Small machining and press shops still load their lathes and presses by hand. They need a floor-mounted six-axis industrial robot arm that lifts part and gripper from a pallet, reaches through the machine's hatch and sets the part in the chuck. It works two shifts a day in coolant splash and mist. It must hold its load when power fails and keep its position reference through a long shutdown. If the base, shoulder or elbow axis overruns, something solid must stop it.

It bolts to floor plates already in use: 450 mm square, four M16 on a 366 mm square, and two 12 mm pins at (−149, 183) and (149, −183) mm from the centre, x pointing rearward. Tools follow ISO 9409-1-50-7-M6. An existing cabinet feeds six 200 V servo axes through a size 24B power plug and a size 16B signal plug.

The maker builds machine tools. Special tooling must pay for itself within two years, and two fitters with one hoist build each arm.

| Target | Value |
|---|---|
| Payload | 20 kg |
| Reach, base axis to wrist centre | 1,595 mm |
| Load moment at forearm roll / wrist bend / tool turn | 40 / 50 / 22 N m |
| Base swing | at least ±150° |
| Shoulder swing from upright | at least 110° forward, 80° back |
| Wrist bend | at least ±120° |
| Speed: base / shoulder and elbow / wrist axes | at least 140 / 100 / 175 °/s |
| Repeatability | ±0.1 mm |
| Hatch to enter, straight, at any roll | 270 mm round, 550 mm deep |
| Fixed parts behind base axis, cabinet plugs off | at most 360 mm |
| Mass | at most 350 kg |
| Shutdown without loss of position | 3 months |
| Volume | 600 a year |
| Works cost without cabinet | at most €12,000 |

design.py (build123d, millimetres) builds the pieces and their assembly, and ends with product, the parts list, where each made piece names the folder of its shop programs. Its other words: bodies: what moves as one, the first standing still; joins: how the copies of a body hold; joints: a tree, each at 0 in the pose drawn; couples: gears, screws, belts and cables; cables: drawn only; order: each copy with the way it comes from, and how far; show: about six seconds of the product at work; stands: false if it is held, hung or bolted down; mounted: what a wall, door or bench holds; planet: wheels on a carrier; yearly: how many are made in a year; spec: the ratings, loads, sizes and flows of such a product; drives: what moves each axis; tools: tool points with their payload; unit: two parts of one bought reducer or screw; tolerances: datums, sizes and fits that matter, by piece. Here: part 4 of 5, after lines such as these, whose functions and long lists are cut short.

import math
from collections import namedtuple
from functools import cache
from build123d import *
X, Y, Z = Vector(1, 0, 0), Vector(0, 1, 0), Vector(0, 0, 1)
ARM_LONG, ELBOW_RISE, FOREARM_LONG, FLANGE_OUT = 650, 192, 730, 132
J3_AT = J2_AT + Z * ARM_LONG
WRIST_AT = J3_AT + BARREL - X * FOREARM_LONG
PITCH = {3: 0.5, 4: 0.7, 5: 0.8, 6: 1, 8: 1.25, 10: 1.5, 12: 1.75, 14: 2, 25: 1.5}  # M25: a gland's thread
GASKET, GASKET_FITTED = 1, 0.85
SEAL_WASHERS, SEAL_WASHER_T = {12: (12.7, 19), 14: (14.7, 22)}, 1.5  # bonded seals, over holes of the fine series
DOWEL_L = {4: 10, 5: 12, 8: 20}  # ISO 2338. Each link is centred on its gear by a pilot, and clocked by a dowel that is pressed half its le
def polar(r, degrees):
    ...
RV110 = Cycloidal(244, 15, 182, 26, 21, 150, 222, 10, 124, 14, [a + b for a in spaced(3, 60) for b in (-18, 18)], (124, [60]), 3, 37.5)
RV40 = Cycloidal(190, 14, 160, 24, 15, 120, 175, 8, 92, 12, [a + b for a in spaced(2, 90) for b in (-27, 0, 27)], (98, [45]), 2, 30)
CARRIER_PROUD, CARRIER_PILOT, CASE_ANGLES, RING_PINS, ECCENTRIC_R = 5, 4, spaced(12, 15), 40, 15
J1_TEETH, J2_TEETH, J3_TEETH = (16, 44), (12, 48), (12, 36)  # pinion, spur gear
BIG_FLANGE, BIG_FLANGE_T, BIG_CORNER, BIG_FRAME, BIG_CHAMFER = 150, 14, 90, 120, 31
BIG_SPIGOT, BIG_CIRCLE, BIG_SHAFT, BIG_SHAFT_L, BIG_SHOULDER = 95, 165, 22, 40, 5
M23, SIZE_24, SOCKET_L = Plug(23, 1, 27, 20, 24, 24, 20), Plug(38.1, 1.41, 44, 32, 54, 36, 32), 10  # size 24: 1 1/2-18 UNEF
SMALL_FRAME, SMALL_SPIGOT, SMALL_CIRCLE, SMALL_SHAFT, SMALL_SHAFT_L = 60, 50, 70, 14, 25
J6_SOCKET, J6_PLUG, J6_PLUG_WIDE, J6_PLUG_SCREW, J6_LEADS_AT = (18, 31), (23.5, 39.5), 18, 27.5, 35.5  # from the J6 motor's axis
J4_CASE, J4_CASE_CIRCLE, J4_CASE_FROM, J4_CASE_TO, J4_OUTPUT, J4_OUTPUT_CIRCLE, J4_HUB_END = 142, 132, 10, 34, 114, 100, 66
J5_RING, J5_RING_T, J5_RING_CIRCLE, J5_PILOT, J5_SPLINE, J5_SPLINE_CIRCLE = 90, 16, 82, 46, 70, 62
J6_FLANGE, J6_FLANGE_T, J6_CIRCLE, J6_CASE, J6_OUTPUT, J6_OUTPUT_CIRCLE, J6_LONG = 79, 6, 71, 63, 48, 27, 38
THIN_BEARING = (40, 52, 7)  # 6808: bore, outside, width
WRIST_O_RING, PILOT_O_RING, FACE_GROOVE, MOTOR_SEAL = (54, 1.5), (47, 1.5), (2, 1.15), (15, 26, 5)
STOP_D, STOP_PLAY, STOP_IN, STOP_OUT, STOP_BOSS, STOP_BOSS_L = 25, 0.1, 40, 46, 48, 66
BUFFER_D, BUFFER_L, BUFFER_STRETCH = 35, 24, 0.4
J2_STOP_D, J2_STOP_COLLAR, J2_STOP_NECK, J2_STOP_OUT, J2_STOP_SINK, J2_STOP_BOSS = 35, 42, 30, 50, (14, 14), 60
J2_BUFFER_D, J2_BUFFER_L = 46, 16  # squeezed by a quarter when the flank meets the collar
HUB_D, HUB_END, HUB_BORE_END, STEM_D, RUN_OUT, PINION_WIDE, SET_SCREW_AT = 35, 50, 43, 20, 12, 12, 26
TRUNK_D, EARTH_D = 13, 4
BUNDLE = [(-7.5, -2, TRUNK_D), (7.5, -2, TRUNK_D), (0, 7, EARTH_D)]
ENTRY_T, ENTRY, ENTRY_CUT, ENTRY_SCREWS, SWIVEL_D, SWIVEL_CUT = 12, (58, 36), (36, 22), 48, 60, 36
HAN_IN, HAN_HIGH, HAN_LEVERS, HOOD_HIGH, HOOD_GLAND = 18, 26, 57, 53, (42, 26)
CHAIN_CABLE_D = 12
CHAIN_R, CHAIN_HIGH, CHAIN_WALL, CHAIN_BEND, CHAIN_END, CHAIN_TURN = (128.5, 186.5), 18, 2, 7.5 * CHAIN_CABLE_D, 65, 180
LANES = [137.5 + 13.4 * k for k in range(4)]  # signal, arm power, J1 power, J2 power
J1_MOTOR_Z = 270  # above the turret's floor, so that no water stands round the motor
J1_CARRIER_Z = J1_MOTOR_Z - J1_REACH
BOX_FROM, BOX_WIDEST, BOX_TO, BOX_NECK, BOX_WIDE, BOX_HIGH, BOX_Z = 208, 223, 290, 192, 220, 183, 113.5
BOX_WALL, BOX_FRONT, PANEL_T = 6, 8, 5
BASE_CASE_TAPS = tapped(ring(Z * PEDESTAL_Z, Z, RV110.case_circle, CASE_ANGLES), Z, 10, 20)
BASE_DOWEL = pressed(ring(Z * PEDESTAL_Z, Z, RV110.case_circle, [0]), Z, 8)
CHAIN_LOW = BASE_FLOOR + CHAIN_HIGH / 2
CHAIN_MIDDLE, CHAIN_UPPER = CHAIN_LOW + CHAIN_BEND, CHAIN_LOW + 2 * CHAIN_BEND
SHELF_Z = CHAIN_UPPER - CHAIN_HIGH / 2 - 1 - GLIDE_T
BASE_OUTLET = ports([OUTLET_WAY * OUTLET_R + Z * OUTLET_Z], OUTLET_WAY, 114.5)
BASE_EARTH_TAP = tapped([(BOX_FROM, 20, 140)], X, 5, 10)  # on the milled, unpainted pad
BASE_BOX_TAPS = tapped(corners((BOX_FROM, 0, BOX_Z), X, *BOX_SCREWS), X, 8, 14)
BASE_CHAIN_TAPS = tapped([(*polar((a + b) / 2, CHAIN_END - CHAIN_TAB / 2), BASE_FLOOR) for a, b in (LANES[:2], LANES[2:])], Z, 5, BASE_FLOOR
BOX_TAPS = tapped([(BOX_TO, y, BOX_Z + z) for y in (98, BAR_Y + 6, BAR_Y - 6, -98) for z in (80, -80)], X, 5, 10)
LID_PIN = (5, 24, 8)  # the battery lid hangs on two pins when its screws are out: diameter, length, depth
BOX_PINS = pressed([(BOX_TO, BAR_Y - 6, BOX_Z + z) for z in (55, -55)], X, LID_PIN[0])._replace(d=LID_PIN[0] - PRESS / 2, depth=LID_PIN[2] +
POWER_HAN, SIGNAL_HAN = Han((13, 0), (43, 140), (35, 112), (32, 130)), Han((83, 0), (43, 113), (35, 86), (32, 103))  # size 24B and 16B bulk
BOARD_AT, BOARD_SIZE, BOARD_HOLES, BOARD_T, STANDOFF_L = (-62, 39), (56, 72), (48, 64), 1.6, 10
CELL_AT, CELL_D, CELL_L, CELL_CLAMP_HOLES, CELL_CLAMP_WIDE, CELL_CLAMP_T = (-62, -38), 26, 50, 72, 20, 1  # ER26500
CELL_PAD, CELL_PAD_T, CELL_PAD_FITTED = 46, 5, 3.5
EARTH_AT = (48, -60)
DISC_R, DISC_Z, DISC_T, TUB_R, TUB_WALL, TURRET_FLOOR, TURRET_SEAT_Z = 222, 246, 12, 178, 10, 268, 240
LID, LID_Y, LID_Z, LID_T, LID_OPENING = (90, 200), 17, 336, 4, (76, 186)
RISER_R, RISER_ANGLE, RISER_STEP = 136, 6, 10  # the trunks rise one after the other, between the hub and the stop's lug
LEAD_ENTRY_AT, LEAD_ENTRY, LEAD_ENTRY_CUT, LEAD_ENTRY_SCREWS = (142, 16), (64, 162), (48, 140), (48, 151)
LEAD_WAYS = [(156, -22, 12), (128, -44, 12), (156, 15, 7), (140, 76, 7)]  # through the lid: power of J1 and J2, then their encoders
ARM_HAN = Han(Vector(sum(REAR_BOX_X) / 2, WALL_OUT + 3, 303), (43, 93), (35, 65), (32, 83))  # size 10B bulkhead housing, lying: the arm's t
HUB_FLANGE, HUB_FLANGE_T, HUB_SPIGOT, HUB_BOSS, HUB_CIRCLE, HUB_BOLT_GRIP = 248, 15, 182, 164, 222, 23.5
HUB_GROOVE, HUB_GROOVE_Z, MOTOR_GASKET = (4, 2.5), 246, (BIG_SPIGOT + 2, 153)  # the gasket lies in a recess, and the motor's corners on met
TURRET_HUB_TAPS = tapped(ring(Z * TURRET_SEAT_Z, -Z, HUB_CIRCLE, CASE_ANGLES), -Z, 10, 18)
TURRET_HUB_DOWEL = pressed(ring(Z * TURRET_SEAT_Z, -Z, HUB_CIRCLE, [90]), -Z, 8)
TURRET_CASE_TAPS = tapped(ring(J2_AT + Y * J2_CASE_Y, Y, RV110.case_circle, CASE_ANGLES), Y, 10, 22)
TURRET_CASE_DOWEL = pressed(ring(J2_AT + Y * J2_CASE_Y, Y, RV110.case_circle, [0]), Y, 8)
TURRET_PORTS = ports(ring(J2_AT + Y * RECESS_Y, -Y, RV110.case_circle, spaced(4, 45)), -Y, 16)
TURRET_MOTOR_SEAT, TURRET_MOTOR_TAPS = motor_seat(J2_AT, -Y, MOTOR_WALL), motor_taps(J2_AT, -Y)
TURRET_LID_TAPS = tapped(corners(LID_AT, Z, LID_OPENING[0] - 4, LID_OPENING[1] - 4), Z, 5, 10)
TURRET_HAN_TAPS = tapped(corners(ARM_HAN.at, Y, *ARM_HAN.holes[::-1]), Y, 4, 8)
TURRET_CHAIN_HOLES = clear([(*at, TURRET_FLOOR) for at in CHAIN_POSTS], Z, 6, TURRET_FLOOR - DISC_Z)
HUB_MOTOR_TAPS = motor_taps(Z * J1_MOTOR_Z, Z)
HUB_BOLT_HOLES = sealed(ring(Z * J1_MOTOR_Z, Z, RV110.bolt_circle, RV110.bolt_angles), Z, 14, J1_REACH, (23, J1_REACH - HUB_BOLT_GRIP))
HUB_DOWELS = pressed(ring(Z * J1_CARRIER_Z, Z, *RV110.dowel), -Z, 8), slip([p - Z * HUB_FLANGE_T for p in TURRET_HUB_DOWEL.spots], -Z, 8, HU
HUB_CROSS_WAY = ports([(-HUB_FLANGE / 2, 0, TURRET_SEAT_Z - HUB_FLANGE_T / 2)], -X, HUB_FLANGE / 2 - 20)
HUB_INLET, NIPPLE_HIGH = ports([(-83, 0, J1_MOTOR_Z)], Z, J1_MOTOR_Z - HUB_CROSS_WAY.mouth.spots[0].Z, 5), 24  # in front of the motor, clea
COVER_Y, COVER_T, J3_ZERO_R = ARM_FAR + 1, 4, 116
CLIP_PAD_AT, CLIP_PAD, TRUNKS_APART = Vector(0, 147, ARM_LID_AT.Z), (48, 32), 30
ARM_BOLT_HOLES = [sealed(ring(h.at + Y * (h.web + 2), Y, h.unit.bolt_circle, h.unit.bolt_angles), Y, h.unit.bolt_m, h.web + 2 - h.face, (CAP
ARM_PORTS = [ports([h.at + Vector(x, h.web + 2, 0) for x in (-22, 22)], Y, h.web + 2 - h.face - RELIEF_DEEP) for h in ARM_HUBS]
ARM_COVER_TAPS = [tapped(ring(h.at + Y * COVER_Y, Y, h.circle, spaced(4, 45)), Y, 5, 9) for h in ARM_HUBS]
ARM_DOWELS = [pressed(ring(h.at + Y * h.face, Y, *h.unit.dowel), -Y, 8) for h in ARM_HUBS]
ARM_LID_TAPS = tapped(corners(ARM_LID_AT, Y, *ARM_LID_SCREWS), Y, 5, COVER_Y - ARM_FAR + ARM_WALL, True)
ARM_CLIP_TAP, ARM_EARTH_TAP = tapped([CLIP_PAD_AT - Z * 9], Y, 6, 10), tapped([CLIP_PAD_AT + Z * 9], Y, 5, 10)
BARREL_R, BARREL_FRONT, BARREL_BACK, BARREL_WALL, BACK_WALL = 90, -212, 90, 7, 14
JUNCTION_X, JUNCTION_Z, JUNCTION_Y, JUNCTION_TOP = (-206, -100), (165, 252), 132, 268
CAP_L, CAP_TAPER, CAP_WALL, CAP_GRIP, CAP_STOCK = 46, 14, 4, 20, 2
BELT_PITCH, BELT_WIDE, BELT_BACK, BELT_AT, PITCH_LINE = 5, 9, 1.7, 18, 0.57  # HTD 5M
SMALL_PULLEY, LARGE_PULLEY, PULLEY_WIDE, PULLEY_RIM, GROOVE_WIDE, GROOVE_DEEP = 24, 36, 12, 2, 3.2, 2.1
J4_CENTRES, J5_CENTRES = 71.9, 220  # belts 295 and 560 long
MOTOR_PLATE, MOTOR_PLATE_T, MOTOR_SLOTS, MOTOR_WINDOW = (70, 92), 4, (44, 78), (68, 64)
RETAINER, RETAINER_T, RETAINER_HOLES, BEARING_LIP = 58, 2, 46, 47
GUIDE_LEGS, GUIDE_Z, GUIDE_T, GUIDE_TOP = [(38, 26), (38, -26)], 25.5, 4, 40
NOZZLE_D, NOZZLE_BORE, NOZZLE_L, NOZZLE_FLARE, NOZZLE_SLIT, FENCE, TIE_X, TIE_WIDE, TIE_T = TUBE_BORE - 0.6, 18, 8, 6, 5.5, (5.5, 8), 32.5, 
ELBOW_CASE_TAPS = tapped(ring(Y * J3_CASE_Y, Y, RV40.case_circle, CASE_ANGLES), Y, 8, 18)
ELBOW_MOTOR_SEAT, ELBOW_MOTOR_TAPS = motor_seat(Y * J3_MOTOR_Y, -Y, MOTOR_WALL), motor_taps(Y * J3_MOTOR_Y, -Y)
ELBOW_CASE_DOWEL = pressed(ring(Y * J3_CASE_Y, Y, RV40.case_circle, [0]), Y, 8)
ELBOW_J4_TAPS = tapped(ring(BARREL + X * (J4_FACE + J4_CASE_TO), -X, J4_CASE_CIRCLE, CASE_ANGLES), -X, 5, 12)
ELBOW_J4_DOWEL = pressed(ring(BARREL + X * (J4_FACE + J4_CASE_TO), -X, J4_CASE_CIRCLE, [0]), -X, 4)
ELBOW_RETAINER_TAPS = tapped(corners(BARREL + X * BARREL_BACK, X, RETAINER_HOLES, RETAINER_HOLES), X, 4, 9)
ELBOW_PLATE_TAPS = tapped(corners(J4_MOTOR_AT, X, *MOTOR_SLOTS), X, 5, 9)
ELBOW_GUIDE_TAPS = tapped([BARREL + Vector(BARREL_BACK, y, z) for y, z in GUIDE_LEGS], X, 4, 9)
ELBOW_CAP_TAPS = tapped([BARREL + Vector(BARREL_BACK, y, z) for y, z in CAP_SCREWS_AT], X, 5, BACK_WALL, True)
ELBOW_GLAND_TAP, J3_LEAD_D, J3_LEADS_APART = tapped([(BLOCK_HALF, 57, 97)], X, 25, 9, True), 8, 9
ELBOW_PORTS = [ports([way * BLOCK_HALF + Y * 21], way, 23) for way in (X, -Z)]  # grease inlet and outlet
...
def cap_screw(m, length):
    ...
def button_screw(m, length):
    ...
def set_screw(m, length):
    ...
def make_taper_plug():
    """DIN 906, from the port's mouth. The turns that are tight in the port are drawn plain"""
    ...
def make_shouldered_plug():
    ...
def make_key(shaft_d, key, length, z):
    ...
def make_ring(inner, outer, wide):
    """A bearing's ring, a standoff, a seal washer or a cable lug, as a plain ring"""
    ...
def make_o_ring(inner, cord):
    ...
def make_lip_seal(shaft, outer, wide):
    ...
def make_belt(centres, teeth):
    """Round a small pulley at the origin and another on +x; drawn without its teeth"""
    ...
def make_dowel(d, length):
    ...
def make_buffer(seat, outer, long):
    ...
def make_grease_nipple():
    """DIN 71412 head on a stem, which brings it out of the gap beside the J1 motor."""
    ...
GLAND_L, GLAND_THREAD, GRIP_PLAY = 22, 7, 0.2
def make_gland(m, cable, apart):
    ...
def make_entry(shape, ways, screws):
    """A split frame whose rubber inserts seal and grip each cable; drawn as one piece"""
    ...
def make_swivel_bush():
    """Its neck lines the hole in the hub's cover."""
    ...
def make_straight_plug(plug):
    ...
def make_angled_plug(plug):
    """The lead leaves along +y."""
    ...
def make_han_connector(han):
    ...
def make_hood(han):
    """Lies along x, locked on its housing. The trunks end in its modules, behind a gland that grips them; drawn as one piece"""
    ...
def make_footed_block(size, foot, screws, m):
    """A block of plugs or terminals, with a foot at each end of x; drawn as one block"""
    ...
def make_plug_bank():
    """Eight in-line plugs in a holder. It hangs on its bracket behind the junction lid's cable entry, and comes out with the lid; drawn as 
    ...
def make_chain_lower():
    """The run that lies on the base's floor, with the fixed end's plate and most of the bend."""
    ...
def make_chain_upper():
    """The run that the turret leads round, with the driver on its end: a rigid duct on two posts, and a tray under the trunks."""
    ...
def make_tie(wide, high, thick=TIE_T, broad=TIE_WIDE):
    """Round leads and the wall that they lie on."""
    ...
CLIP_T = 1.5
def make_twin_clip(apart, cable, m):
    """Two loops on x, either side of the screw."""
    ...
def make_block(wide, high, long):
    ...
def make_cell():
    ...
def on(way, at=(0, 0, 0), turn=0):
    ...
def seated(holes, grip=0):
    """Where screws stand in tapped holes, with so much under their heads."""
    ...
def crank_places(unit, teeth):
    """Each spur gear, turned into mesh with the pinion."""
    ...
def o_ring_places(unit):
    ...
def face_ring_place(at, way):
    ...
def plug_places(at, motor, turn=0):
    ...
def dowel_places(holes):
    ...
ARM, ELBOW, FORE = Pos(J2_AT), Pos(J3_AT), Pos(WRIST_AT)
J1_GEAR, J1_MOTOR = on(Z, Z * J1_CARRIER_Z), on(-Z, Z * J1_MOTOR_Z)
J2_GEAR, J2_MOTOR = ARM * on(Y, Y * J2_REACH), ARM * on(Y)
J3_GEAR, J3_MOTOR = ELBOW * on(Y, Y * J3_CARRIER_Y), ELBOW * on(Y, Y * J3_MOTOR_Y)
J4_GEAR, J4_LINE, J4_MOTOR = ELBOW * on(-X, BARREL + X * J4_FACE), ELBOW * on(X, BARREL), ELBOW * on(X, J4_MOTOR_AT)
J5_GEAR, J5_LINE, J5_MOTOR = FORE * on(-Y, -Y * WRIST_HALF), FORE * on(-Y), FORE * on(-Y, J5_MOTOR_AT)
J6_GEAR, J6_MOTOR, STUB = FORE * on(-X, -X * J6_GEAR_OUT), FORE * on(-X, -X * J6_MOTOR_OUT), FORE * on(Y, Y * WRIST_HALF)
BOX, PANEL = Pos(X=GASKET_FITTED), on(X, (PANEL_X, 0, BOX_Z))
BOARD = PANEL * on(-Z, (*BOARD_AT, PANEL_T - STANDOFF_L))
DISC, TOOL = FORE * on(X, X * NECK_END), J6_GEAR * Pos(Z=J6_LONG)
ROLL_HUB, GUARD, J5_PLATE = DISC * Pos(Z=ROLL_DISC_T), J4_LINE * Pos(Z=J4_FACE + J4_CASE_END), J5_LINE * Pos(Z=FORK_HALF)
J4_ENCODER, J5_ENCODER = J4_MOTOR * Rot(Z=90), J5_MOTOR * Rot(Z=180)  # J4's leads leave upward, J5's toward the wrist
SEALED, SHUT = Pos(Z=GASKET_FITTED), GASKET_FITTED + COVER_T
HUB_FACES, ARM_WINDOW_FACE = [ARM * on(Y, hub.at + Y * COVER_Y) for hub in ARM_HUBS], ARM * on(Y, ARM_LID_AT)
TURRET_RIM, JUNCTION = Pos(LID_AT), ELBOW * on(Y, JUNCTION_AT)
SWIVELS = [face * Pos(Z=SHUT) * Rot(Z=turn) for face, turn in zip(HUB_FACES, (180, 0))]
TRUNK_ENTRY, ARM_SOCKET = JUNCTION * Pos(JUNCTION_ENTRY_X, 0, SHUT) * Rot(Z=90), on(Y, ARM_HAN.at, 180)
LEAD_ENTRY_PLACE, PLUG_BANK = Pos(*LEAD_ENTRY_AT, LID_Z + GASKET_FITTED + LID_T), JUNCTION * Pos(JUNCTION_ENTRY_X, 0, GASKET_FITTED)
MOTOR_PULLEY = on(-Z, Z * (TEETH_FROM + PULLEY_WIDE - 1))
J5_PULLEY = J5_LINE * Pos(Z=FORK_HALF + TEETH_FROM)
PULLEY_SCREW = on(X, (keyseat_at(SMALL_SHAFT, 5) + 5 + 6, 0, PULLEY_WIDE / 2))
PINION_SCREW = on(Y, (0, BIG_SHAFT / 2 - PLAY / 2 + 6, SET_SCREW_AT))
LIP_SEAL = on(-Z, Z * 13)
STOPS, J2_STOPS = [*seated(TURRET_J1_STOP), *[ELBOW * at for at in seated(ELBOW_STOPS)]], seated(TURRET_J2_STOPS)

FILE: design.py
CARRIER_SEATS = [on(Z, (p.X, p.Y, J1_CARRIER_Z + HUB_BOLT_GRIP)) for p in HUB_BOLT_HOLES.spots], *[[ARM * at for at in seated(holes, -2)] for holes in ARM_BOLT_HOLES]
ON_WASHER, FAR_SIDE = Pos(Z=SEAL_WASHER_T), FORE * on(Y, Y * FORK_HALF)
J1_PLUGS, J2_PLUGS, J3_PLUGS = plug_places(J1_MOTOR, MOTOR_3000), plug_places(J2_MOTOR, MOTOR_3000_J2, -90), plug_places(J3_MOTOR, MOTOR_1500)
REDUCER_DOWELS = [link * at for link, holes in (
    (Pos(), BASE_DOWEL), (Pos(), HUB_DOWELS[0]), (Pos(), TURRET_HUB_DOWEL), (Pos(), TURRET_CASE_DOWEL), (ARM, ARM_DOWELS[0]),
    (ELBOW, ELBOW_CASE_DOWEL), (ARM, ARM_DOWELS[1])) for at in dowel_places(holes)]
ROLL_DOWELS = [link * at for link, holes in ((ROLL_HUB, ROLL_HUB_DOWELS[1]), (ROLL_HUB, ROLL_HUB_DOWELS[0]), (FORE, FORK_NECK_DOWEL)) for at in dowel_places(holes)]
GEAR_DOWELS = [link * at for link, holes in ((ELBOW, ELBOW_J4_DOWEL), (FORE, FORK_J5_DOWELS), (FORE, WRIST_J5_DOWELS), (TOOL, TOOL_GEAR_DOWEL)) for at in dowel_places(holes)]
CELLS = [PANEL * on(X, (CELL_AT[0], CELL_AT[1] + s * (CELL_D / 2 + 0.1), CELL_D / 2 - CLAMP_HIGH)) for s in (-1, 1)]
TRUNK_CLIP, COUPLING_PLACE = ARM * seated(ARM_CLIP_TAP)[0], FORE * on(Y, COUPLING_AT, 90)
LEAD_CLIP, LEADS_APART = FORE * on(Y, FORK_CLIP_TAP.spots[0], 90), 18

if __name__ == "__main__":
    rv110_case, rv110_carrier, long_pinion, small_pulley = make_reducer_case(RV110), make_reducer_carrier(RV110), make_long_pinion(), make_small_pulley()
    cranks = [make_reducer_crank(unit, teeth[1]) for unit, teeth in ((RV110, J1_TEETH), (RV110, J2_TEETH), (RV40, J3_TEETH))]
    rotor_3000, brake_3000, encoder_3000 = make_rotor(MOTOR_3000), make_brake(MOTOR_3000), make_encoder(MOTOR_3000)
    stator_400, rotor_400, brake_400, encoder_400 = make_small_stator(MOTOR_400), make_rotor(MOTOR_400), make_brake(MOTOR_400), make_encoder(MOTOR_400)
    side_cover, side_gasket, motor_plate, retainer = make_side_cover(), make_side_gasket(), make_motor_plate(), make_bearing_retainer()
    angled_plug, stop_pin, j2_stop_pin, cell, swivel, loop_tie = make_angled_plug(M23), make_stop_pin(), make_j2_stop_pin(), make_cell(), make_swivel_bush(), make_tie(*LOOP_TIE)
    buffer, j2_buffer = make_buffer(STOP_D, BUFFER_D, BUFFER_L), make_buffer(J2_STOP_NECK, J2_BUFFER_D, J2_BUFFER_L)
    tie_high = GUIDE_TOP + 1 - GUIDE_Z
    lead_entry = make_entry(oblong(Plane.XY, *LEAD_ENTRY, 5), [(x - LEAD_ENTRY_AT[0], y - LEAD_ENTRY_AT[1], d) for x, y, d in LEAD_WAYS], four(*LEAD_ENTRY_SCREWS))
    entry_screws = [entry * Pos(*at, ENTRY_T) for entry, spots in (
        (LEAD_ENTRY_PLACE, four(*LEAD_ENTRY_SCREWS)), *[(entry, ENTRY_SCREWS_AT) for entry in (*SWIVELS, TRUNK_ENTRY)]) for at in spots]

    wrist_faces = (J5_GEAR * face_ring_place(Z * STUB_L, Z), J6_MOTOR * face_ring_place(Z * 0, Z), J6_GEAR * face_ring_place(Z * 0, -Z))
    thin_seats = (J4_LINE * Pos(Z=BARREL_BACK - THIN_BEARING[2]), STUB * Pos(Z=STUB_SHOULDER))
    assembly = Compound(children=[
        Location() * make_base(),  # Base-1
        on(X, (BOX_FROM, 0, BOX_Z)) * make_box_gasket(),  # Box gasket-1
        BOX * make_connector_box(),  # Connector box-1
        *[at * cap_screw(8, 20) for at in seated(BASE_BOX_TAPS, GASKET_FITTED + BOX_FRONT)],  # Box screw
        *[BOX * at * make_dowel(*LID_PIN[:2]) for at in seated(BOX_PINS, -LID_PIN[2])],  # Lid pin
        BOX * on(X, (BOX_TO, 0, BOX_Z)) * make_panel_gasket(),  # Panel gasket-1
        PANEL * make_connector_panel(),  # Connector panel-1
        PANEL * make_battery_lid(),  # Battery lid-1
        *[BOX * at * button_screw(5, 12) for at in seated(BOX_TAPS, GASKET_FITTED + PANEL_T)],  # Panel screw
        PANEL * Pos(*POWER_HAN.at, PANEL_T) * make_han_connector(POWER_HAN),  # Power connector-1
        PANEL * Pos(*SIGNAL_HAN.at, PANEL_T) * make_han_connector(SIGNAL_HAN),  # Cabinet connector-1
        *[PANEL * at * cap_screw(4, 8) for at in seated(PANEL_HAN_TAPS, 4)],  # Connector screw
        *[PANEL * on(-Z, p) * make_ring(3, 4.2, STANDOFF_L) for p in LID_STANDOFFS.spots],  # Standoff
        BOARD * make_battery_board(),  # Battery board-1
        *[BOARD * Pos(*at, BOARD_T) * button_screw(3, 6) for at in four(*BOARD_HOLES)],  # Board screw
        PANEL * on(-Z, CELL_AT) * make_block(CELL_PAD, CELL_PAD, CELL_PAD_T),  # Cell pad-1
        *[at * cell for at in CELLS],  # Cell
        PANEL * on(-Z, CELL_AT, 90) * make_cell_clamp(),  # Cell clamp-1
        *[PANEL * on(-Z, (p.X, p.Y, -CELL_CLAMP_T)) * button_screw(4, 6) for p in LID_CLAMP_TAPS.spots],  # Cell clamp screw
        *[at * make_ring(5.3, 12, 1) for at in (PANEL * on(-Z, EARTH_AT), *seated(BASE_EARTH_TAP), ARM * seated(ARM_EARTH_TAP)[0], ELBOW * seated(ELBOW_EARTH_TAP)[0])],  # Earth lug
        seated(BASE_EARTH_TAP, 1)[0] * button_screw(5, 10),  # Base earth screw-1
        PANEL * on(-Z, (*EARTH_AT, -1)) * button_screw(5, 6),  # Earth screw-1
        Pos(Z=SHELF_Z) * make_glide_strip(),  # Glide strip-1
        Location() * make_chain_lower(),  # Chain lower run-1
        Location() * make_chain_upper(),  # Chain upper run-1
        *[at * button_screw(5, 10) for at in seated(BASE_CHAIN_TAPS, CHAIN_WALL)],  # Chain floor screw
        *[at * cap_screw(6, 35) for at in seated(TURRET_CHAIN_HOLES)],  # Chain post screw
        # J1
        J1_GEAR * rv110_case,  # J1 reducer case-1
        J1_GEAR * rv110_carrier,  # J1 reducer carrier-1
        *[J1_GEAR * at * cranks[0] for at in crank_places(RV110, J1_TEETH)],  # J1 reducer crank
        *[at * cap_screw(10, 30) for at in seated(BASE_CASE_TAPS, RV110.flange_t)],  # J1 case screw
        Location() * make_turret(),  # Turret-1
        Location() * make_turret_hub(),  # Turret hub-1
        *[at * cap_screw(10, 30) for at in seated(TURRET_HUB_TAPS, HUB_FLANGE_T)],  # Hub screw
        *[at * ON_WASHER * cap_screw(14, 45) for at in CARRIER_SEATS[0]],  # J1 carrier screw
        Pos(Z=J1_MOTOR_Z - GASKET_FITTED) * make_motor_gasket(),  # Motor gasket-1
        J1_MOTOR * make_large_stator(MOTOR_3000),  # J1 motor stator-1
        J1_MOTOR * rotor_3000,  # J1 motor rotor-1
        J1_MOTOR * brake_3000,  # J1 motor brake-1
        J1_MOTOR * encoder_3000,  # J1 motor encoder-1
        J1_MOTOR * make_short_pinion(),  # Short pinion-1
        *[at * cap_screw(8, 25) for at in seated(HUB_MOTOR_TAPS, BIG_FLANGE_T)],  # J1 motor screw
        seated(HUB_INLET.mouth)[0] * make_grease_nipple(),  # Grease nipple-1
        ARM_SOCKET * Rot(Z=90) * make_han_connector(ARM_HAN),  # Arm connector-1
        ARM_SOCKET * Pos(Z=HAN_HIGH) * make_hood(ARM_HAN),  # Arm connector hood-1
        *[at * cap_screw(4, 10) for at in seated(TURRET_HAN_TAPS, 4)],  # Arm connector screw
        TURRET_RIM * make_turret_gasket(),  # Turret gasket-1
        TURRET_RIM * SEALED * make_turret_lid(),  # Turret lid-1
        *[at * button_screw(5, 12) for at in seated(TURRET_LID_TAPS, GASKET_FITTED + LID_T)],  # Turret lid screw
        LEAD_ENTRY_PLACE * lead_entry,  # Lead entry-1
        # J2
        J2_GEAR * rv110_case,  # J2 reducer case-1
        J2_GEAR * rv110_carrier,  # J2 reducer carrier-1
        *[J2_GEAR * at * cranks[1] for at in crank_places(RV110, J2_TEETH)],  # J2 reducer crank
        *[at * cap_screw(10, 30) for at in seated(TURRET_CASE_TAPS, RV110.flange_t)],  # J2 case screw
        J2_MOTOR * make_large_stator(MOTOR_3000_J2),  # J2 motor stator-1
        J2_MOTOR * rotor_3000,  # J2 motor rotor-1
        J2_MOTOR * brake_3000,  # J2 motor brake-1
        J2_MOTOR * encoder_3000,  # J2 motor encoder-1
        *[at * cap_screw(8, 25) for at in seated(TURRET_MOTOR_TAPS, BIG_FLANGE_T)],  # J2 motor screw
        ARM * make_lower_arm(),  # Lower arm-1
        *[at * ON_WASHER * cap_screw(14, 40) for at in CARRIER_SEATS[1]],  # J2 carrier screw
        HUB_FACES[0] * make_shoulder_gasket(),  # Shoulder gasket-1
        HUB_FACES[1] * make_elbow_gasket(),  # Elbow gasket-1
        HUB_FACES[0] * SEALED * make_shoulder_cover(),  # Shoulder cover-1
        HUB_FACES[1] * SEALED * make_elbow_cover(),  # Elbow cover-1
        *[ARM * at * button_screw(5, 12) for taps in ARM_COVER_TAPS for at in seated(taps, SHUT)],  # Hub cover screw
        *[at * swivel for at in SWIVELS],  # Swivel bush
        TRUNK_CLIP * make_twin_clip(TRUNKS_APART, TRUNK_D, 6),  # Trunk clip-1
        TRUNK_CLIP * Pos(Z=CLIP_T) * cap_screw(6, 10),  # Trunk clip screw-1
        ARM * seated(ARM_EARTH_TAP, 1)[0] * button_screw(5, 10),  # Arm earth screw-1
        ARM_WINDOW_FACE * make_arm_gasket(),  # Arm gasket-1
        ARM_WINDOW_FACE * SEALED * make_arm_lid(),  # Arm lid-1
        *[ARM * at * button_screw(5, 12) for at in seated(ARM_LID_TAPS, SHUT)],  # Arm lid screw
        # J3
        ELBOW * make_elbow_housing(),  # Elbow housing-1
        J3_GEAR * make_reducer_case(RV40),  # J3 reducer case-1
        J3_GEAR * make_reducer_carrier(RV40),  # J3 reducer carrier-1
        *[J3_GEAR * at * cranks[2] for at in crank_places(RV40, J3_TEETH)],  # J3 reducer crank
        *[ELBOW * at * cap_screw(8, 30) for at in seated(ELBOW_CASE_TAPS, RV40.flange_t)],  # J3 case screw
        *[at * ON_WASHER * cap_screw(12, 35) for at in CARRIER_SEATS[2]],  # J3 carrier screw
        J3_MOTOR * make_large_stator(MOTOR_1500),  # J3 motor stator-1
        J3_MOTOR * make_rotor(MOTOR_1500),  # J3 motor rotor-1
        J3_MOTOR * make_brake(MOTOR_1500),  # J3 motor brake-1
        J3_MOTOR * make_encoder(MOTOR_1500),  # J3 motor encoder-1
        *[ELBOW * at * cap_screw(8, 25) for at in seated(ELBOW_MOTOR_TAPS, BIG_FLANGE_T)],  # J3 motor screw
        ELBOW * seated(ELBOW_EARTH_TAP, 1)[0] * button_screw(5, 10),  # Elbow earth screw-1
        JUNCTION * make_junction_gasket(),  # Junction gasket-1
        JUNCTION * SEALED * make_junction_lid(),  # Junction lid-1
        *[ELBOW * at * button_screw(5, 12) for at in seated(ELBOW_LID_TAPS, SHUT)],  # Junction lid screw
        PLUG_BANK * make_plug_bank(),  # Plug bank-1
        *[PLUG_BANK * on(-Z, (*at, -BANK_FOOT)) * button_screw(4, 6) for at in BANK_SCREWS_AT],  # Bank screw
        ELBOW * seated(ELBOW_GLAND_TAP)[0] * make_gland(ELBOW_GLAND_TAP.d, J3_LEAD_D, J3_LEADS_APART),  # Gland M25-1
        # shared by J1, J2 and J3
        *[at * long_pinion for at in (J2_MOTOR, J3_MOTOR)],  # Long pinion
        *[at * make_key(BIG_SHAFT, *MOTOR_3000.key) for at in (J1_MOTOR, J2_MOTOR, J3_MOTOR)],  # Pinion key
        *[at * PINION_SCREW * set_screw(6, 6) for at in (J1_MOTOR, J2_MOTOR, J3_MOTOR)],  # Pinion set screw
        *[at * LIP_SEAL * make_lip_seal(HUB_D, 52, 7) for at in (J1_MOTOR, J2_MOTOR, J3_MOTOR)],  # Pinion lip seal
        *[at * o_ring_places(RV110)[0] * make_o_ring(177, 3) for at in (J1_GEAR, J2_GEAR)],  # Case O-ring
        *[at * o_ring_places(RV110)[1] * make_o_ring(142, 2) for at in (J1_GEAR, J2_GEAR)],  # Carrier O-ring
        Pos(Z=HUB_GROOVE_Z) * make_o_ring(177, 3),  # Hub O-ring-1
        *[at * make_ring(*SEAL_WASHERS[14], SEAL_WASHER_T) for at in CARRIER_SEATS[0] + CARRIER_SEATS[1]],  # Seal washer
        *[at * make_ring(*SEAL_WASHERS[12], SEAL_WASHER_T) for at in CARRIER_SEATS[2]],  # J3 seal washer
        J3_GEAR * o_ring_places(RV40)[0] * make_o_ring(155, 3),  # J3 case O-ring-1
        J3_GEAR * o_ring_places(RV40)[1] * make_o_ring(112, 2),  # J3 carrier O-ring-1
        J1_PLUGS[0] * make_straight_plug(SIZE_24),  # Straight power plug-1
        J2_PLUGS[0] * make_angled_plug(SIZE_24),  # Angled power plug-1
        J1_PLUGS[1] * make_straight_plug(M23),  # Straight plug-1
        *[at * angled_plug for at in (J2_PLUGS[1], *J3_PLUGS)],  # Angled plug
        TRUNK_ENTRY * make_entry(oblong(Plane.XY, *ENTRY, 5), BUNDLE, ENTRY_SCREWS_AT),  # Trunk entry-1
        *[at * button_screw(4, 20) for at in entry_screws],  # Entry screw
        *[at * make_dowel(8, DOWEL_L[8]) for at in REDUCER_DOWELS],  # Reducer dowel
        *[at * stop_pin for at in STOPS],  # Stop pin
        *[at * Pos(Z=STOP_OUT - BUFFER_L) * buffer for at in STOPS[1:]],  # Stop buffer
        *[at * Pos(Z=STOP_OUT) * cap_screw(8, 100) for at in STOPS],  # Buffer screw
        *[at * j2_stop_pin for at in J2_STOPS],  # J2 stop pin
        *[at * Pos(Z=J2_STOP_SHOULDER) * j2_buffer for at in J2_STOPS],  # J2 stop buffer
        *[at * Pos(Z=J2_STOP_OUT - J2_STOP_SINK[1]) * cap_screw(8, 90) for at in J2_STOPS],  # J2 stop screw
        seated(BASE_OUTLET.mouth, -0.5)[0] * make_taper_plug(),  # Base grease plug-1
        *[at * make_taper_plug() for at in (*seated(HUB_CROSS_WAY.mouth, -0.5), *seated(TURRET_PORTS.mouth))],  # Grease plug
        *[ARM * at * make_taper_plug() for pair in ARM_PORTS for at in seated(pair.mouth)],  # Grease plug
        *[ELBOW * seated(port.mouth)[0] * make_taper_plug() for port in ELBOW_PORTS],  # Grease plug
        # J4
        J4_GEAR * make_j4_gear_case(),  # J4 gear case-1
        J4_GEAR * make_j4_gear_output(),  # J4 gear flexspline-1
        J4_GEAR * make_j4_wave_generator(),  # J4 wave generator-1
        *[ELBOW * at * cap_screw(5, 35) for at in seated(ELBOW_J4_TAPS, J4_CASE_TO - J4_CASE_FROM)],  # J4 case screw
        GUARD * make_shaft_guard(),  # Shaft guard-1
        *[GUARD * at * button_screw(4, 8) for at in seated(GUARD_HOLES)],  # Guard screw
        J4_LINE * make_j4_shaft(),  # J4 shaft-1
        J4_LINE * make_key(*J4_SHAFT_KEY),  # J4 shaft key-1
        J4_LINE * Pos(Z=BARREL_BACK) * make_large_pulley(),  # Large pulley-1
        *[J4_LINE * at * cap_screw(3, 12) for at in seated(J4_SHAFT_TAPS, LARGE_PULLEY_WEB)],  # Large pulley screw
        J4_MOTOR * stator_400,  # J4 motor stator-1
        J4_MOTOR * rotor_400,  # J4 motor rotor-1
        J4_MOTOR * brake_400,  # J4 motor brake-1
        J4_ENCODER * encoder_400,  # J4 motor encoder-1
        J4_MOTOR * Pos(Z=BELT_AT) * make_belt(J4_CENTRES, LARGE_PULLEY),  # J4 belt-1
        J4_LINE * Pos(Z=BARREL_BACK) * make_lead_guide(),  # Lead guide-1
        *[ELBOW * at * button_screw(4, 35) for at in seated(ELBOW_GUIDE_TAPS, GUIDE_Z + GUIDE_T)],  # Guide screw
        J4_LINE * on(X, (TIE_X, 0, BARREL_BACK + GUIDE_Z + tie_high / 2)) * make_tie(2 * FENCE[1], tie_high),  # Lead tie-1
        J4_LINE * Pos(Z=BARREL_BACK) * make_cap_gasket(),  # Cap gasket-1
        J4_LINE * Pos(Z=BARREL_BACK) * SEALED * make_rear_cap(),  # Rear cap-1
        *[ELBOW * at * cap_screw(5, 30) for at in seated(ELBOW_CAP_TAPS, GASKET_FITTED + CAP_GRIP)],  # Cap screw
        FORE * make_forearm(),  # Forearm-1
        DISC * make_roll_disc(),  # Roll disc-1
        DISC * make_cable_tube(),  # Cable tube-1
        *[DISC * at * cap_screw(6, 20) for at in seated(ROLL_INNER_HOLES, -ROLL_INNER_HOLES.sink[1])],  # Neck screw
        *[DISC * at * cap_screw(6, 25) for at in seated(ROLL_OUTER_HOLES, -ROLL_OUTER_HOLES.sink[1])],  # Roll disc screw
        ROLL_HUB * make_roll_hub(),  # Roll hub-1
        *[ROLL_HUB * at * cap_screw(6, 16) for at in seated(ROLL_HUB_HOLES, -ROLL_HUB_HOLES.sink[1])],  # Roll hub screw
        *[at * make_dowel(5, DOWEL_L[5]) for at in ROLL_DOWELS],  # Roll dowel
        # J5
        J5_GEAR * make_j5_gear_spline(),  # J5 gear circular spline-1
        J5_GEAR * make_j5_gear_output(),  # J5 gear flexspline-1
        J5_GEAR * make_j5_wave_generator(),  # J5 wave generator-1
        *[FORE * at * cap_screw(3, 25) for at in seated(WRIST_J5_TAPS, J5_RING_T)],  # J5 output screw
        J5_LINE * make_j5_shaft(),  # J5 shaft-1
        J5_LINE * make_key(J5_SHAFT_KEYS[0][2], *J5_SHAFT_KEYS[0][:2], J5_SHAFT_KEYS[0][3]),  # J5 gear key-1
        J5_LINE * make_key(J5_SHAFT_KEYS[1][2], *J5_SHAFT_KEYS[1][:2], J5_SHAFT_KEYS[1][3]),  # J5 pulley key-1
        J5_LINE * Pos(Z=WRIST_HALF - 7) * make_ring(8, 10.6, 5),  # Bearing 688 inner-1
        J5_LINE * Pos(Z=WRIST_HALF - 7) * make_ring(10.7, 16, 5),  # Bearing 688 outer-1
        J5_PLATE * make_ring(15, 19.2, 7),  # Bearing 6902 inner-1
        J5_PLATE * make_ring(19.3, 28, 7),  # Bearing 6902 outer-1
        J5_PLATE * make_j5_bearing_plate(),  # J5 bearing plate-1
        *[J5_PLATE * at * cap_screw(3, 12) for at in seated(J5_PLATE_HOLES)],  # J5 plate screw
        J5_MOTOR * stator_400,  # J5 motor stator-1
        J5_MOTOR * rotor_400,  # J5 motor rotor-1
        J5_MOTOR * brake_400,  # J5 motor brake-1
        J5_ENCODER * encoder_400,  # J5 motor encoder-1
        J5_LINE * Pos(Z=FORK_HALF + BELT_AT) * make_belt(J5_CENTRES, SMALL_PULLEY),  # J5 belt-1
        STUB * make_stub_shaft(),  # Stub shaft-1
        *[FORE * at * cap_screw(4, 35) for at in seated(WRIST_STUB_TAPS, STUB_L)],  # Stub screw
        FAR_SIDE * make_lead_reel(),  # Lead reel-1
        *[FAR_SIDE * at * cap_screw(3, 20) for at in seated(REEL_HOLES)],  # Reel screw
        FAR_SIDE * make_lead_anchor(),  # Lead anchor-1
        *[FORE * at * cap_screw(3, 10) for at in seated(FORK_ANCHOR_TAPS, ANCHOR_FOOT_T)],  # Anchor screw
        *[FAR_SIDE * at * loop_tie for at in LOOP_TIES],  # Loop tie
        LEAD_CLIP * make_twin_clip(LEADS_APART, J6_LEAD_D, 4),  # Lead clip-1
        FORE * seated(FORK_CLIP_TAP, CLIP_T)[0] * cap_screw(4, 10),  # Lead clip screw-1
        COUPLING_PLACE * make_footed_block(COUPLING, COUPLING_FOOT, COUPLING_SCREWS, 4),  # Lead coupling-1
        *[FORE * at * cap_screw(4, 10) for at in seated(FORK_COUPLING_TAPS, COUPLING_FOOT)],  # Coupling screw
        FORE * seated(FORK_ZERO_TAP)[0] * set_screw(6, 6),  # Zero plug-1
        J5_GEAR * face_ring_place(Z * 0, -Z) * make_o_ring(*PILOT_O_RING),  # J5 pilot O-ring-1
        *[FORE * on(Y * s, (FORK_LONG / 2, s * FORK_HALF, 0)) * side_gasket for s in (-1, 1)],  # Side gasket
        *[FORE * on(Y * s, (FORK_LONG / 2, s * (FORK_HALF + GASKET_FITTED), 0)) * side_cover for s in (-1, 1)],  # Side cover

        *[FORE * at * cap_screw(4, 20) for taps in FORK_COVER_TAPS for at in seated(taps, GASKET_FITTED + SIDE_COVER_GRIP)],  # Side cover screw
        # shared by J4 and J5
        *[at * make_ring(THIN_BEARING[0], 45.4, THIN_BEARING[2]) for at in thin_seats],  # Bearing 6808 inner
        *[at * make_ring(45.5, *THIN_BEARING[1:]) for at in thin_seats],  # Bearing 6808 outer
        *[at * retainer for at in (J4_LINE * Pos(Z=BARREL_BACK), STUB * Pos(Z=STUB_L))],  # Bearing retainer
        *[link * at * button_screw(4, 8) for link, taps in ((ELBOW, ELBOW_RETAINER_TAPS), (FORE, FORK_RETAINER_TAPS)) for at in seated(taps, RETAINER_T)],  # Retainer screw
        *[at * motor_plate for at in (J4_MOTOR, J5_MOTOR)],  # Motor plate
        *[motor * at * cap_screw(4, 10) for motor in (J4_MOTOR, J5_MOTOR) for at in seated(SMALL_MOTOR_TAPS, MOTOR_PLATE_T)],  # Small motor screw
        *[link * at * cap_screw(5, 12) for link, taps in ((ELBOW, ELBOW_PLATE_TAPS), (FORE, FORK_PLATE_TAPS)) for at in seated(taps, MOTOR_PLATE_T)],  # Tension screw
        *[at * small_pulley for at in (J4_MOTOR * MOTOR_PULLEY, J5_MOTOR * MOTOR_PULLEY, J5_PULLEY)],  # Small pulley
        *[at * PULLEY_SCREW * set_screw(3, 6) for at in (J4_MOTOR * MOTOR_PULLEY, J5_MOTOR * MOTOR_PULLEY, J5_PULLEY)],  # Pulley set screw
        *[at * make_key(SMALL_SHAFT, *MOTOR_400.key) for at in (J4_MOTOR, J5_MOTOR, J6_MOTOR)],  # Motor key
        # J6
        FORE * make_wrist_body(),  # Wrist body-1
        J6_MOTOR * make_small_stator(MOTOR_200),  # J6 motor stator-1
        J6_MOTOR * make_rotor(MOTOR_200),  # J6 motor rotor-1
        J6_MOTOR * make_brake(MOTOR_200),  # J6 motor brake-1
        J6_MOTOR * make_encoder(MOTOR_200),  # J6 motor encoder-1
        J6_MOTOR * make_j6_plug(),  # J6 plug-1
        J6_MOTOR * seated(J6_PLUG_HOLE, -J6_PLUG_HOLE.sink[1])[0] * cap_screw(3, 12),  # J6 plug screw-1
        J6_MOTOR * on(-Z, Z * MOTOR_200.shoulder) * make_lip_seal(*MOTOR_SEAL),  # J6 motor seal-1
        *[FORE * at * cap_screw(4, 12) for at in seated(WRIST_MOTOR_HOLES, -WRIST_MOTOR_HOLES.sink[1])],  # J6 motor screw
        J6_GEAR * make_j6_gear_case(),  # J6 gear case-1
        J6_GEAR * make_j6_gear_output(),  # J6 gear flexspline-1
        J6_GEAR * make_j6_wave_generator(),  # J6 wave generator-1
        *[FORE * at * cap_screw(4, 12) for at in seated(WRIST_GEAR_TAPS, J6_FLANGE_T)],  # J6 case screw
        FORE * on(-X, -X * WRIST_FRONT) * make_nose(),  # Nose-1
        *[FORE * at * cap_screw(5, 16) for at in seated(WRIST_NOSE_TAPS, NOSE_PLATE_T)],  # Nose screw
        FORE * on(-X, -X * (WRIST_FRONT + NOSE_L - NOSE_SEAL_SEAT.steps[0][1])) * make_lip_seal(*NOSE_SEAL),  # Flange lip seal-1
        TOOL * make_tool_flange(),  # Tool flange-1
        *[TOOL * at * cap_screw(5, 25) for at in seated(TOOL_HOLES, -TOOL_HOLES.sink[1])],  # Flange screw
        FORE * on(X, X * WRIST_BACK) * make_wrist_gasket(),  # Wrist gasket-1
        FORE * on(X, X * (WRIST_BACK + GASKET_FITTED)) * make_wrist_cover(),  # Wrist cover-1
        *[FORE * at * cap_screw(4, 16) for at in seated(WRIST_CAP_TAPS, GASKET_FITTED + WRIST_CAP_GRIP)],  # Wrist cover screw
        *[J5_PLATE * at * make_shouldered_plug() for at in seated(J5_PLATE_PORTS)],  # Wrist grease plug
        *[FORE * seated(port, -port.sink[1])[0] * make_shouldered_plug() for port in WRIST_PORTS],  # Wrist grease plug
        *[at * make_o_ring(*WRIST_O_RING) for at in wrist_faces],  # Wrist O-ring
        *[at * make_dowel(4, DOWEL_L[4]) for at in GEAR_DOWELS],  # Gear dowel
    ])


# ================================================================ product
ORANGE, BLACK = "#d4622a paint", "#1d1d1f paint"


def made(folder, material, finish):
    return {"folder": folder, "material": material, "finish": finish}


def unit(name, grams, finish="steel", material="alloy steel 42CrMo4", threads=()):
    return {"bought": name, "grams": grams, "finish": finish, "material": material, **({"threads": list(threads)} if threads else {})}


def screw(name, finish="blackened steel"):
    return {"bought": name, "finish": finish}


def inner_threads(holes):
    return [{"male": False, "d": holes.d, "pitch": PITCH[holes.d], "from": tuple(p), "to": tuple(p - holes.way * holes.depth)} for p in holes.spots]


def outer_thread(m, length, fine=0):
    return [{"male": True, "d": m, "pitch": fine or PITCH[m], "from": (0, 0, 0), "to": (0, 0, -length)}]


def plug_thread(plug, male=False, at=Z * 0, way=Z):
    return {"male": male, "d": plug.thread, "pitch": plug.pitch, "from": tuple(at), "to": tuple(at + way * SOCKET_L)}


def servo(axis, motor, rating, grams):
    leads = {MOTOR_400: ", flying leads with keyed plugs", MOTOR_200: ", 6000 rpm at most, socket for its leads"}.get(motor, "")
    name = f"{axis} AC servo motor 200 V {rating} 3000 rpm with 24 V brake, thermal switch and 17-bit absolute encoder{leads}"
    threads = [plug_thread(plug, True, p, X) for plug, p in socket_spots(motor)] or inner_threads(SMALL_MOTOR_TAPS)
    return {f"{axis} motor stator": unit(name, grams[0], BLACK, "aluminium 6061-T6", threads), f"{axis} motor rotor": unit(name, grams[1]),
            f"{axis} motor brake": unit(name, grams[2], "zinc steel"),
            f"{axis} motor encoder": unit(name, grams[3], BLACK, "aluminium 6061-T6", inner_threads(J6_SOCKET_TAP) * (motor is MOTOR_200))}


def cycloidal(axis, size, name, grams):
    name = f"{axis} cycloidal reducer {name}, case {len(CASE_ANGLES)} x M{size.case_m} on {size.case_circle}, carrier {len(size.bolt_angles)} x M{size.bolt_m} on {size.bolt_circle}"
    return {f"{axis} reducer case": unit(name, grams[0], "steel" if axis == "J1" else ORANGE), f"{axis} reducer carrier": unit(name, grams[1], threads=inner_threads(carrier_taps(size))),
            f"{axis} reducer crank": unit(name, grams[2])}


def c(name, *which):
    """Copies of a piece: c(name, 4) the first four, c(name, 5, 8) the fifth to the eighth."""
    first, last = which if len(which) == 2 else (1, which[0])
    return [f"{name}-{k}" for k in range(first, last + 1)]


def ones(*names):
    return [name if name[-1].isdigit() and "-" in name[-3:] else f"{name}-1" for name in names]


def frame_of(axis):
    return ones(f"{axis} motor stator", f"{axis} motor brake", f"{axis} motor encoder")


def motor_of(axis):
    return frame_of(axis) + ones(f"{axis} motor rotor")


def reducer_of(axis):
    return ones(f"{axis} reducer case", f"{axis} reducer carrier") + c(f"{axis} reducer crank", CYCLOIDALS[axis][0].cranks)


def put(copies, way=None, travel=60):
    copies = ones(copies) if isinstance(copies, str) and copies[0] != "@" else [copies] if isinstance(copies, str) else copies
    return {"put": copies, **({"from": tuple(way), "travel": travel} if way else {})}


def laid(copies, how="opened"):
    return {"put": ones(*copies), "in_place": how}


def group(name, *steps):
    return {"group": name, "steps": list(steps)}


def point(place, *local):
    return (place * Pos(*local)).position


def heading(place, way=Z):
    return point(place, way) - place.position


def rounded(d, *corners):
    """The way through corners (body, point), each rounded to a little over three diameters. At a joint, body is the pair of links."""
    through, points = [], [Vector(p) for _, p in corners]
    ways = [(b - a).normalized() for a, b in zip(points, points[1:])]
    for k, (body, _) in enumerate(corners):
        before, after = ways[max(k - 1, 0)], ways[min(k, len(ways) - 1)]
        back = 3.2 * d * math.tan(math.radians(before.get_angle(after)) / 2)
        links = body if isinstance(body, tuple) else (body, body)
        ends = [(points[k] - before * back, before), (points[k] + after * back, after)] if back > 0.5 else [(points[k], after)]
        through += [[link, tuple(p), tuple(way)] for link, (p, way) in zip(links, ends)]
    return through


def cable(d, finish, *corners):
    return {"d": d, "finish": finish, "through": rounded(d, *corners)}


def along(body, place, *points):
    return [(body, point(place, *p)) for p in points]


def into_angled(body, place, plug, straight):
    return along(body, place, (0, plug.side + straight, plug.high), (0, plug.side, plug.high))


def outlet_at(k, out=0):
    return MOTOR_400.socket + out, LEAD_OUTLETS[k], -MOTOR_400.long - MOTOR_400.cap_l / 2


FLOOR, SHEATH, FEEDBACK, EARTH = Location(), "black rubber", "#2f7d3b plastic", "#9bb52a plastic"
ENTRY_TOP = LEAD_ENTRY_PLACE.position.Z + ENTRY_T


def in_chain(r, end):
    """A lane of the chain and its driver. The bend rolls round the pedestal by half of J1's turn, from 95 to 265 degrees, and so stays clear of the shelf and the outlet's boss."""
    run = range(CHAIN_END + 23, CHAIN_TURN + 1, 23)
    way = [["base", (*polar(r, a), CHAIN_LOW), (*polar(1, a + 90), 0)] for a in run]
    for t in range(30, 180, 30):
        down, out = polar(CHAIN_BEND, t)
        x = -math.sqrt(r * r - out * out)
        way.append(["base", (x, -out, CHAIN_MIDDLE - down), tuple(Vector(-out * down / x, -down, out).normalized())])
    return way + [["turret", (*polar(r, a), CHAIN_UPPER), (*polar(1, a - 90), 0)] for a in range(CHAIN_TURN, end + 10, -23)]


SIGNAL_ENDS, POWER_ENDS = Vector(*polar(RISER_R, RISER_ANGLE), DISC_Z + DISC_T), Vector(ARM_HAN.at.X - 12, 52, ARM_HAN.at.Z)  # where the sheaths end in the turret's box


def base_trunk(k):
    """From the panel through the chain and up into the turret's box: signals and arm power to the arm's connector, the power of J1 and J2 unbroken to their motors."""
    r, d, angle = LANES[k], CHAIN_CABLE_D, RISER_ANGLE - RISER_STEP * k
    start = point(PANEL, (POWER_HAN if k else SIGNAL_HAN).at[0], (0, -5, -25, -45)[k], PANEL_T - HAN_IN)
    lane = lambda a, z, on=0: Vector(*polar(r, a), z) + Vector(*polar(on, a - 90))
    descent = ([(262, start.Y, start.Z), (202, 36, start.Z - 3), (*polar(r + 2, 30), 84)], [(*polar(r + 18, 4), start.Z), (*polar(r + 4, 24), 66)],
               [(205, start.Y, start.Z), (*polar(r + 5, 18), 54)], [(215, start.Y, start.Z), (*polar(r + 3, 18), 42)])[k]
    lead_in = [*descent, lane(CHAIN_END, CHAIN_LOW, 26 + 2 * k), lane(CHAIN_END, CHAIN_LOW)]
    riser, leaves = polar(RISER_R, angle), angle + 22 + 3 * k
    lead_out = [lane(leaves, CHAIN_UPPER), lane(leaves, CHAIN_UPPER, 8 + 4 * k), (*riser, CHAIN_UPPER)]
    if k == 0:
        rest = along("turret", FLOOR, SIGNAL_ENDS)
    elif k == 1:
        rest = along("turret", FLOOR, (*riser, POWER_ENDS.Z), POWER_ENDS)
    elif k == 2:
        way = LEAD_WAYS[0][:2]
        rest = along("turret", FLOOR, (*riser, 276), (*way, 322), (*way, J1_PLUGS[0].position.Z)) + along("turret", J1_PLUGS[0], (0, 0, SIZE_24.long))
    else:
        way = LEAD_WAYS[1][:2]
        rest = along("turret", FLOOR, (*riser, 276), (*way, 322), (*way, ENTRY_TOP + 39), (70, -76, ENTRY_TOP + 39)) + along("turret", J2_PLUGS[0], (0, 165, SIZE_24.high))
        rest += along("turret", J2_PLUGS[0], (0, SIZE_24.side, SIZE_24.high))
    through = rounded(d, *along("base", FLOOR, start, *lead_in)) + in_chain(r, leaves) + rounded(d, *along("turret", FLOOR, *lead_out), *rest)
    return {"d": d, "finish": SHEATH if k else FEEDBACK, "through": through}


def turret_branches():
    """The trunks' cores fan out to the three modules of the arm's connector, and the encoder leads of J1 and J2 branch off where the signal trunk's sheath ends."""
    (x1, y1, d), (x2, y2, _), plug, face = *LEAD_WAYS[2:], J1_PLUGS[1].position, ARM_HAN.at - Y * HAN_IN
    branch = lambda angle, up: [SIGNAL_ENDS + Vector(*polar(4, angle), z) for z in (0, up)]
    to_j1 = along("turret", FLOOR, *branch(-70, 10), (x1, y1, 322), (x1, y1, plug.Z)) + along("turret", J1_PLUGS[1], (0, 0, M23.long))
    to_j2 = along("turret", FLOOR, *branch(175, 24), (x2, y2, 286), (x2, y2, ENTRY_TOP + 23), (66, 69, ENTRY_TOP + 20), (-56, 69, 404), (-92, 0, 462))
    to_j2 += into_angled("turret", J2_PLUGS[1], M23, 50)
    starts = [(FEEDBACK, branch(40, face.Z - SIGNAL_ENDS.Z), 20), *[(SHEATH, [POWER_ENDS + Vector(s, y, 0) for y in (0, 14)], x) for s, x in ((3, 0), (-3, -20))]]
    cores = [cable(6, finish, *along("turret", FLOOR, *start, face + Vector(x, -14, 0), face + X * x)) for finish, start, x in starts]
    return [cable(d, SHEATH, *to_j1), cable(d, SHEATH, *to_j2), *cores]


def laced(k, first_up, last_up, free, *corners):
    """Cable k of the bundle that follows the corners. At the ends the earth wire lies toward first_up and last_up; the bundle twists to suit before the free corners."""
    ways = [(b - a).normalized() for (_, a), (_, b) in zip(corners, corners[1:])]

    def carried(offset, twist):
        shifted = []
        for n, ((body, p), before, after) in enumerate(zip(corners, ways[:1] + ways, ways + ways[-1:])):
            offset = offset.rotate(Axis((0, 0, 0), before), twist * (n in free))
            mitre = offset - before * offset.dot(before + after) / before.dot(before + after)
            offset = mitre - after * mitre.dot(after)
            shifted.append((body, p + mitre))
        return shifted

    twist = (carried(first_up, 0)[-1][1] - corners[-1][1]).get_signed_angle(last_up, ways[-1])
    return carried(first_up * BUNDLE[k][1] + first_up.cross(ways[0]) * BUNDLE[k][0], twist / len(free))


def arm_trunks():
    """Clamped only in the hood at the turret, in the middle of the arm and at the elbow, and laid at mid-travel: J2 twists them by 114 degrees in 0.85 m, J3 by 118 in 0.7 m."""
    out, inside, clip, lug = COVER_Y + SHUT + ENTRY_T + 52, COVER_Y - 37, ARM_CLIP_TAP.spots[0], ARM_EARTH_TAP.spots[0]
    side, box = ARM_HAN.at, JUNCTION_AT + X * JUNCTION_ENTRY_X
    lower = [*along("turret", FLOOR, side + Y * (HAN_HIGH + HOOD_HIGH), (side.X, out, side.Z), (-110, out, 430)),
             *along(("turret", "arm"), ARM, (0, out, 0)), *along("arm", ARM, (0, inside, 0), (0, inside, 110))]
    upper = [*along("arm", ARM, (0, inside, ARM_LONG - 110), (0, inside, ARM_LONG)), *along(("arm", "elbow"), ELBOW, (0, out, 0)),
             *along("elbow", ELBOW, (-20, out - 10, 150), box + Y * 62, box)]
    trunks = []
    for k, (x, _, d) in enumerate(BUNDLE):
        rising, falling = laced(k, Z, Y, (2, 3), *lower), laced(k, Y, -X, (3, 4), *upper)
        if d == TRUNK_D:
            held = along("arm", ARM, *[clip + Vector(math.copysign(TRUNKS_APART / 2, x), d / 2 + 2, z) for z in (-40, 40)])
            trunks.append(cable(d, SHEATH, *rising, *held, *falling))
        else:
            bond = lambda s: along("arm", ARM, lug + Vector(0, 1, 7 * s), lug + Vector(0, 15, 7 * s), lug + Vector(0, 15, 60 * s))
            trunks.append({"d": d, "finish": EARTH, "through": rounded(TRUNK_D - 2, *rising) + rounded(d, *bond(-1)[::-1])})
            trunks.append({"d": d, "finish": EARTH, "through": rounded(d, *bond(1)) + rounded(TRUNK_D - 2, *falling)})
    return trunks


def bank_tails():
    """Behind the lid the power trunk and the signal trunk each fan out to four plugs of the bank. The tail that goes farthest crosses last."""
    tails, box = [], JUNCTION_AT + X * JUNCTION_ENTRY_X
    for s, finish in ((-1, SHEATH), (1, FEEDBACK)):
        for (x, z), (column, row) in (((-2.5, 10), (1, 3)), ((2.5, 10), (1, 2)), ((-2.5, 5), (-1, 2)), ((2.5, 5), (1, 0))):
            (to_x, to_z), start = BANK_SPOTS[column, row], box + Vector(s * x - BUNDLE[0][1], 0, s * z)
            end = box + Vector(s * to_x, GASKET_FITTED - BANK_UNDER, s * to_z)
            bends = (start - Y * 6, end + Y * 13) if row else (start - Y * 8, box + Vector(2 * s, -21, -7 * s), end + Y * 7)
            tails.append(cable(3, finish, *along("elbow", ELBOW, start, *bends, end)))
    return tails


def elbow_earth():
    """Behind the lid the earth wire passes under the bank's bracket and lies round the box in a service loop, which ends on the elbow's lug"""
    start, lug = JUNCTION_AT + X * (JUNCTION_ENTRY_X - BUNDLE[2][1]), ELBOW_EARTH_TAP.spots[0] + Vector(0, 1, 7)
    front, level, half = JUNCTION_X[0] + 13, JUNCTION_Y - 15, JUNCTION_OPENING[1] / 2 - 5
    loop = [(x, level, JUNCTION_AT.Z + z) for x, z in ((start.X, 0), (start.X - 7, -half), (front, -half), (front, half), (lug.X, half))]
    return cable(EARTH_D, EARTH, *along("elbow", ELBOW, start, *loop, (lug.X, level, lug.Z), lug))


def from_bank(column, row, y):
    """A lead leaves its plug on the bank, and turns at y in the barrel."""
    x, z = BANK_SPOTS[column, row]
    at = JUNCTION_AT + Vector(JUNCTION_ENTRY_X + x, GASKET_FITTED - BANK_UNDER - BANK[2], z)
    return along("elbow", ELBOW, at, (at.X, y, at.Z))


def elbow_leads(k):
    """To J3 under the shaft guard and through the gland, and to J4 over the guard. Each lies in a service loop of 150 or more, so that the bank comes out of its box."""
    gland = ELBOW_GLAND_TAP.spots[0] + Y * (k - 0.5) * J3_LEADS_APART
    out, first, under = gland.X + GLAND_L + 27, from_bank(2 * k - 1, 0, 40), ELBOW_RISE - 55
    x, turn, back, across = first[0][1].X - J3_AT.X, -38 + 10 * k, -54 - 10 * k, 25 + 11 * k
    to_j3 = along("elbow", ELBOW, (x, 40, under), (x, turn, under), (back, turn, under), (back, across, under + 3), (8, gland.Y - 10, 152), (56, gland.Y, 152), (56, gland.Y, gland.Z),
                  (out, gland.Y, gland.Z), (out - 10, gland.Y + 2, -10 - 26 * k), (110, -12, -4 - 24 * k))
    over = from_bank(2 * k - 1, 3, -46 + 6 * k)
    z, outlet = over[0][1].Z - J3_AT.Z, point(ELBOW.inverse() * J4_ENCODER, *outlet_at(1 - k))
    to_j4 = along("elbow", ELBOW, (-80 - 6 * k, -46 + 6 * k, z), (-80 - 6 * k, 16 + 6 * k, z + 4), (-47 + 6 * k, 16 + 6 * k, z + 6), (-47 + 6 * k, -40, z + 6), (outlet.X, outlet.Y, outlet.Z + 18), outlet)
    return [cable(J3_LEAD_D, SHEATH, *first, *to_j3, *into_angled("elbow", J3_PLUGS[k], M23, 14)), cable(5, (SHEATH, FEEDBACK)[k], *over, *to_j4)]


def j6_lead(k, contact):
    """From the coupling to the anchor, round the rolling loop and the reel, and down the stub shaft to the motor's plug."""
    d, up, y, clip = J6_LEAD_D, (-1, 1)[k], REEL_TIERS[k], FORK_CLIP_TAP.spots[0]
    bend, low, high = 3.2 * d, clip.Y + d / 2 + 2, up * LEADS_APART / 2
    turn, back, ray = ANCHOR_X - ANCHOR_L / 2 - 17, -1, lambda a: X.rotate(Axis.Y, -a)
    still = along("forearm", FORE, contact(-COUPLING[1] / 2), contact(-30), (clip.X + 16, low, high), (clip.X - 14, low, high), (100, low + 1 + 3 * k, back + 2.5 * up), (turn, y - 5, back),
                  (turn, y, -REEL_R), (ANCHOR_X, y, -REEL_R))
    arc = lambda body, at, r, a: [body, tuple(WRIST_AT + at + ray(a) * r + Y * y), tuple(ray(a + 90))]
    loop = [arc("forearm", X * LOOP_X, REEL_R, a) for a in (-90, -45, 0, 45, 90)] + [arc("forearm", X * 0, REEL_R, 90)] + [arc("wrist", X * 0, REEL_R, a) for a in (140, 190, REEL_TIE + 8)]
    loop += [arc("wrist", ray(REEL_TIE + 8) * (REEL_R - bend), bend, a) for a in (REEL_OUT + 5, REEL_OUT + 50)]
    out, aside = ray(REEL_OUT), ray(REEL_OUT + 90)
    rise, outlet = out * (0.8 - 5 * k) + aside * 2, point(FORE.inverse() * J6_MOTOR, J6_LEADS_AT, LEAD_OUTLETS[1 - k], J6_PLUG_Z + 7)
    inner = along("wrist", FORE, out * (0.8 + bend) + aside * 2 + Y * y, rise + Y * y, rise + Y * outlet.Y, outlet)
    return {"d": d, "finish": (SHEATH, FEEDBACK)[k], "through": rounded(d, *still) + loop + rounded(d, *inner)[1 - k:]}
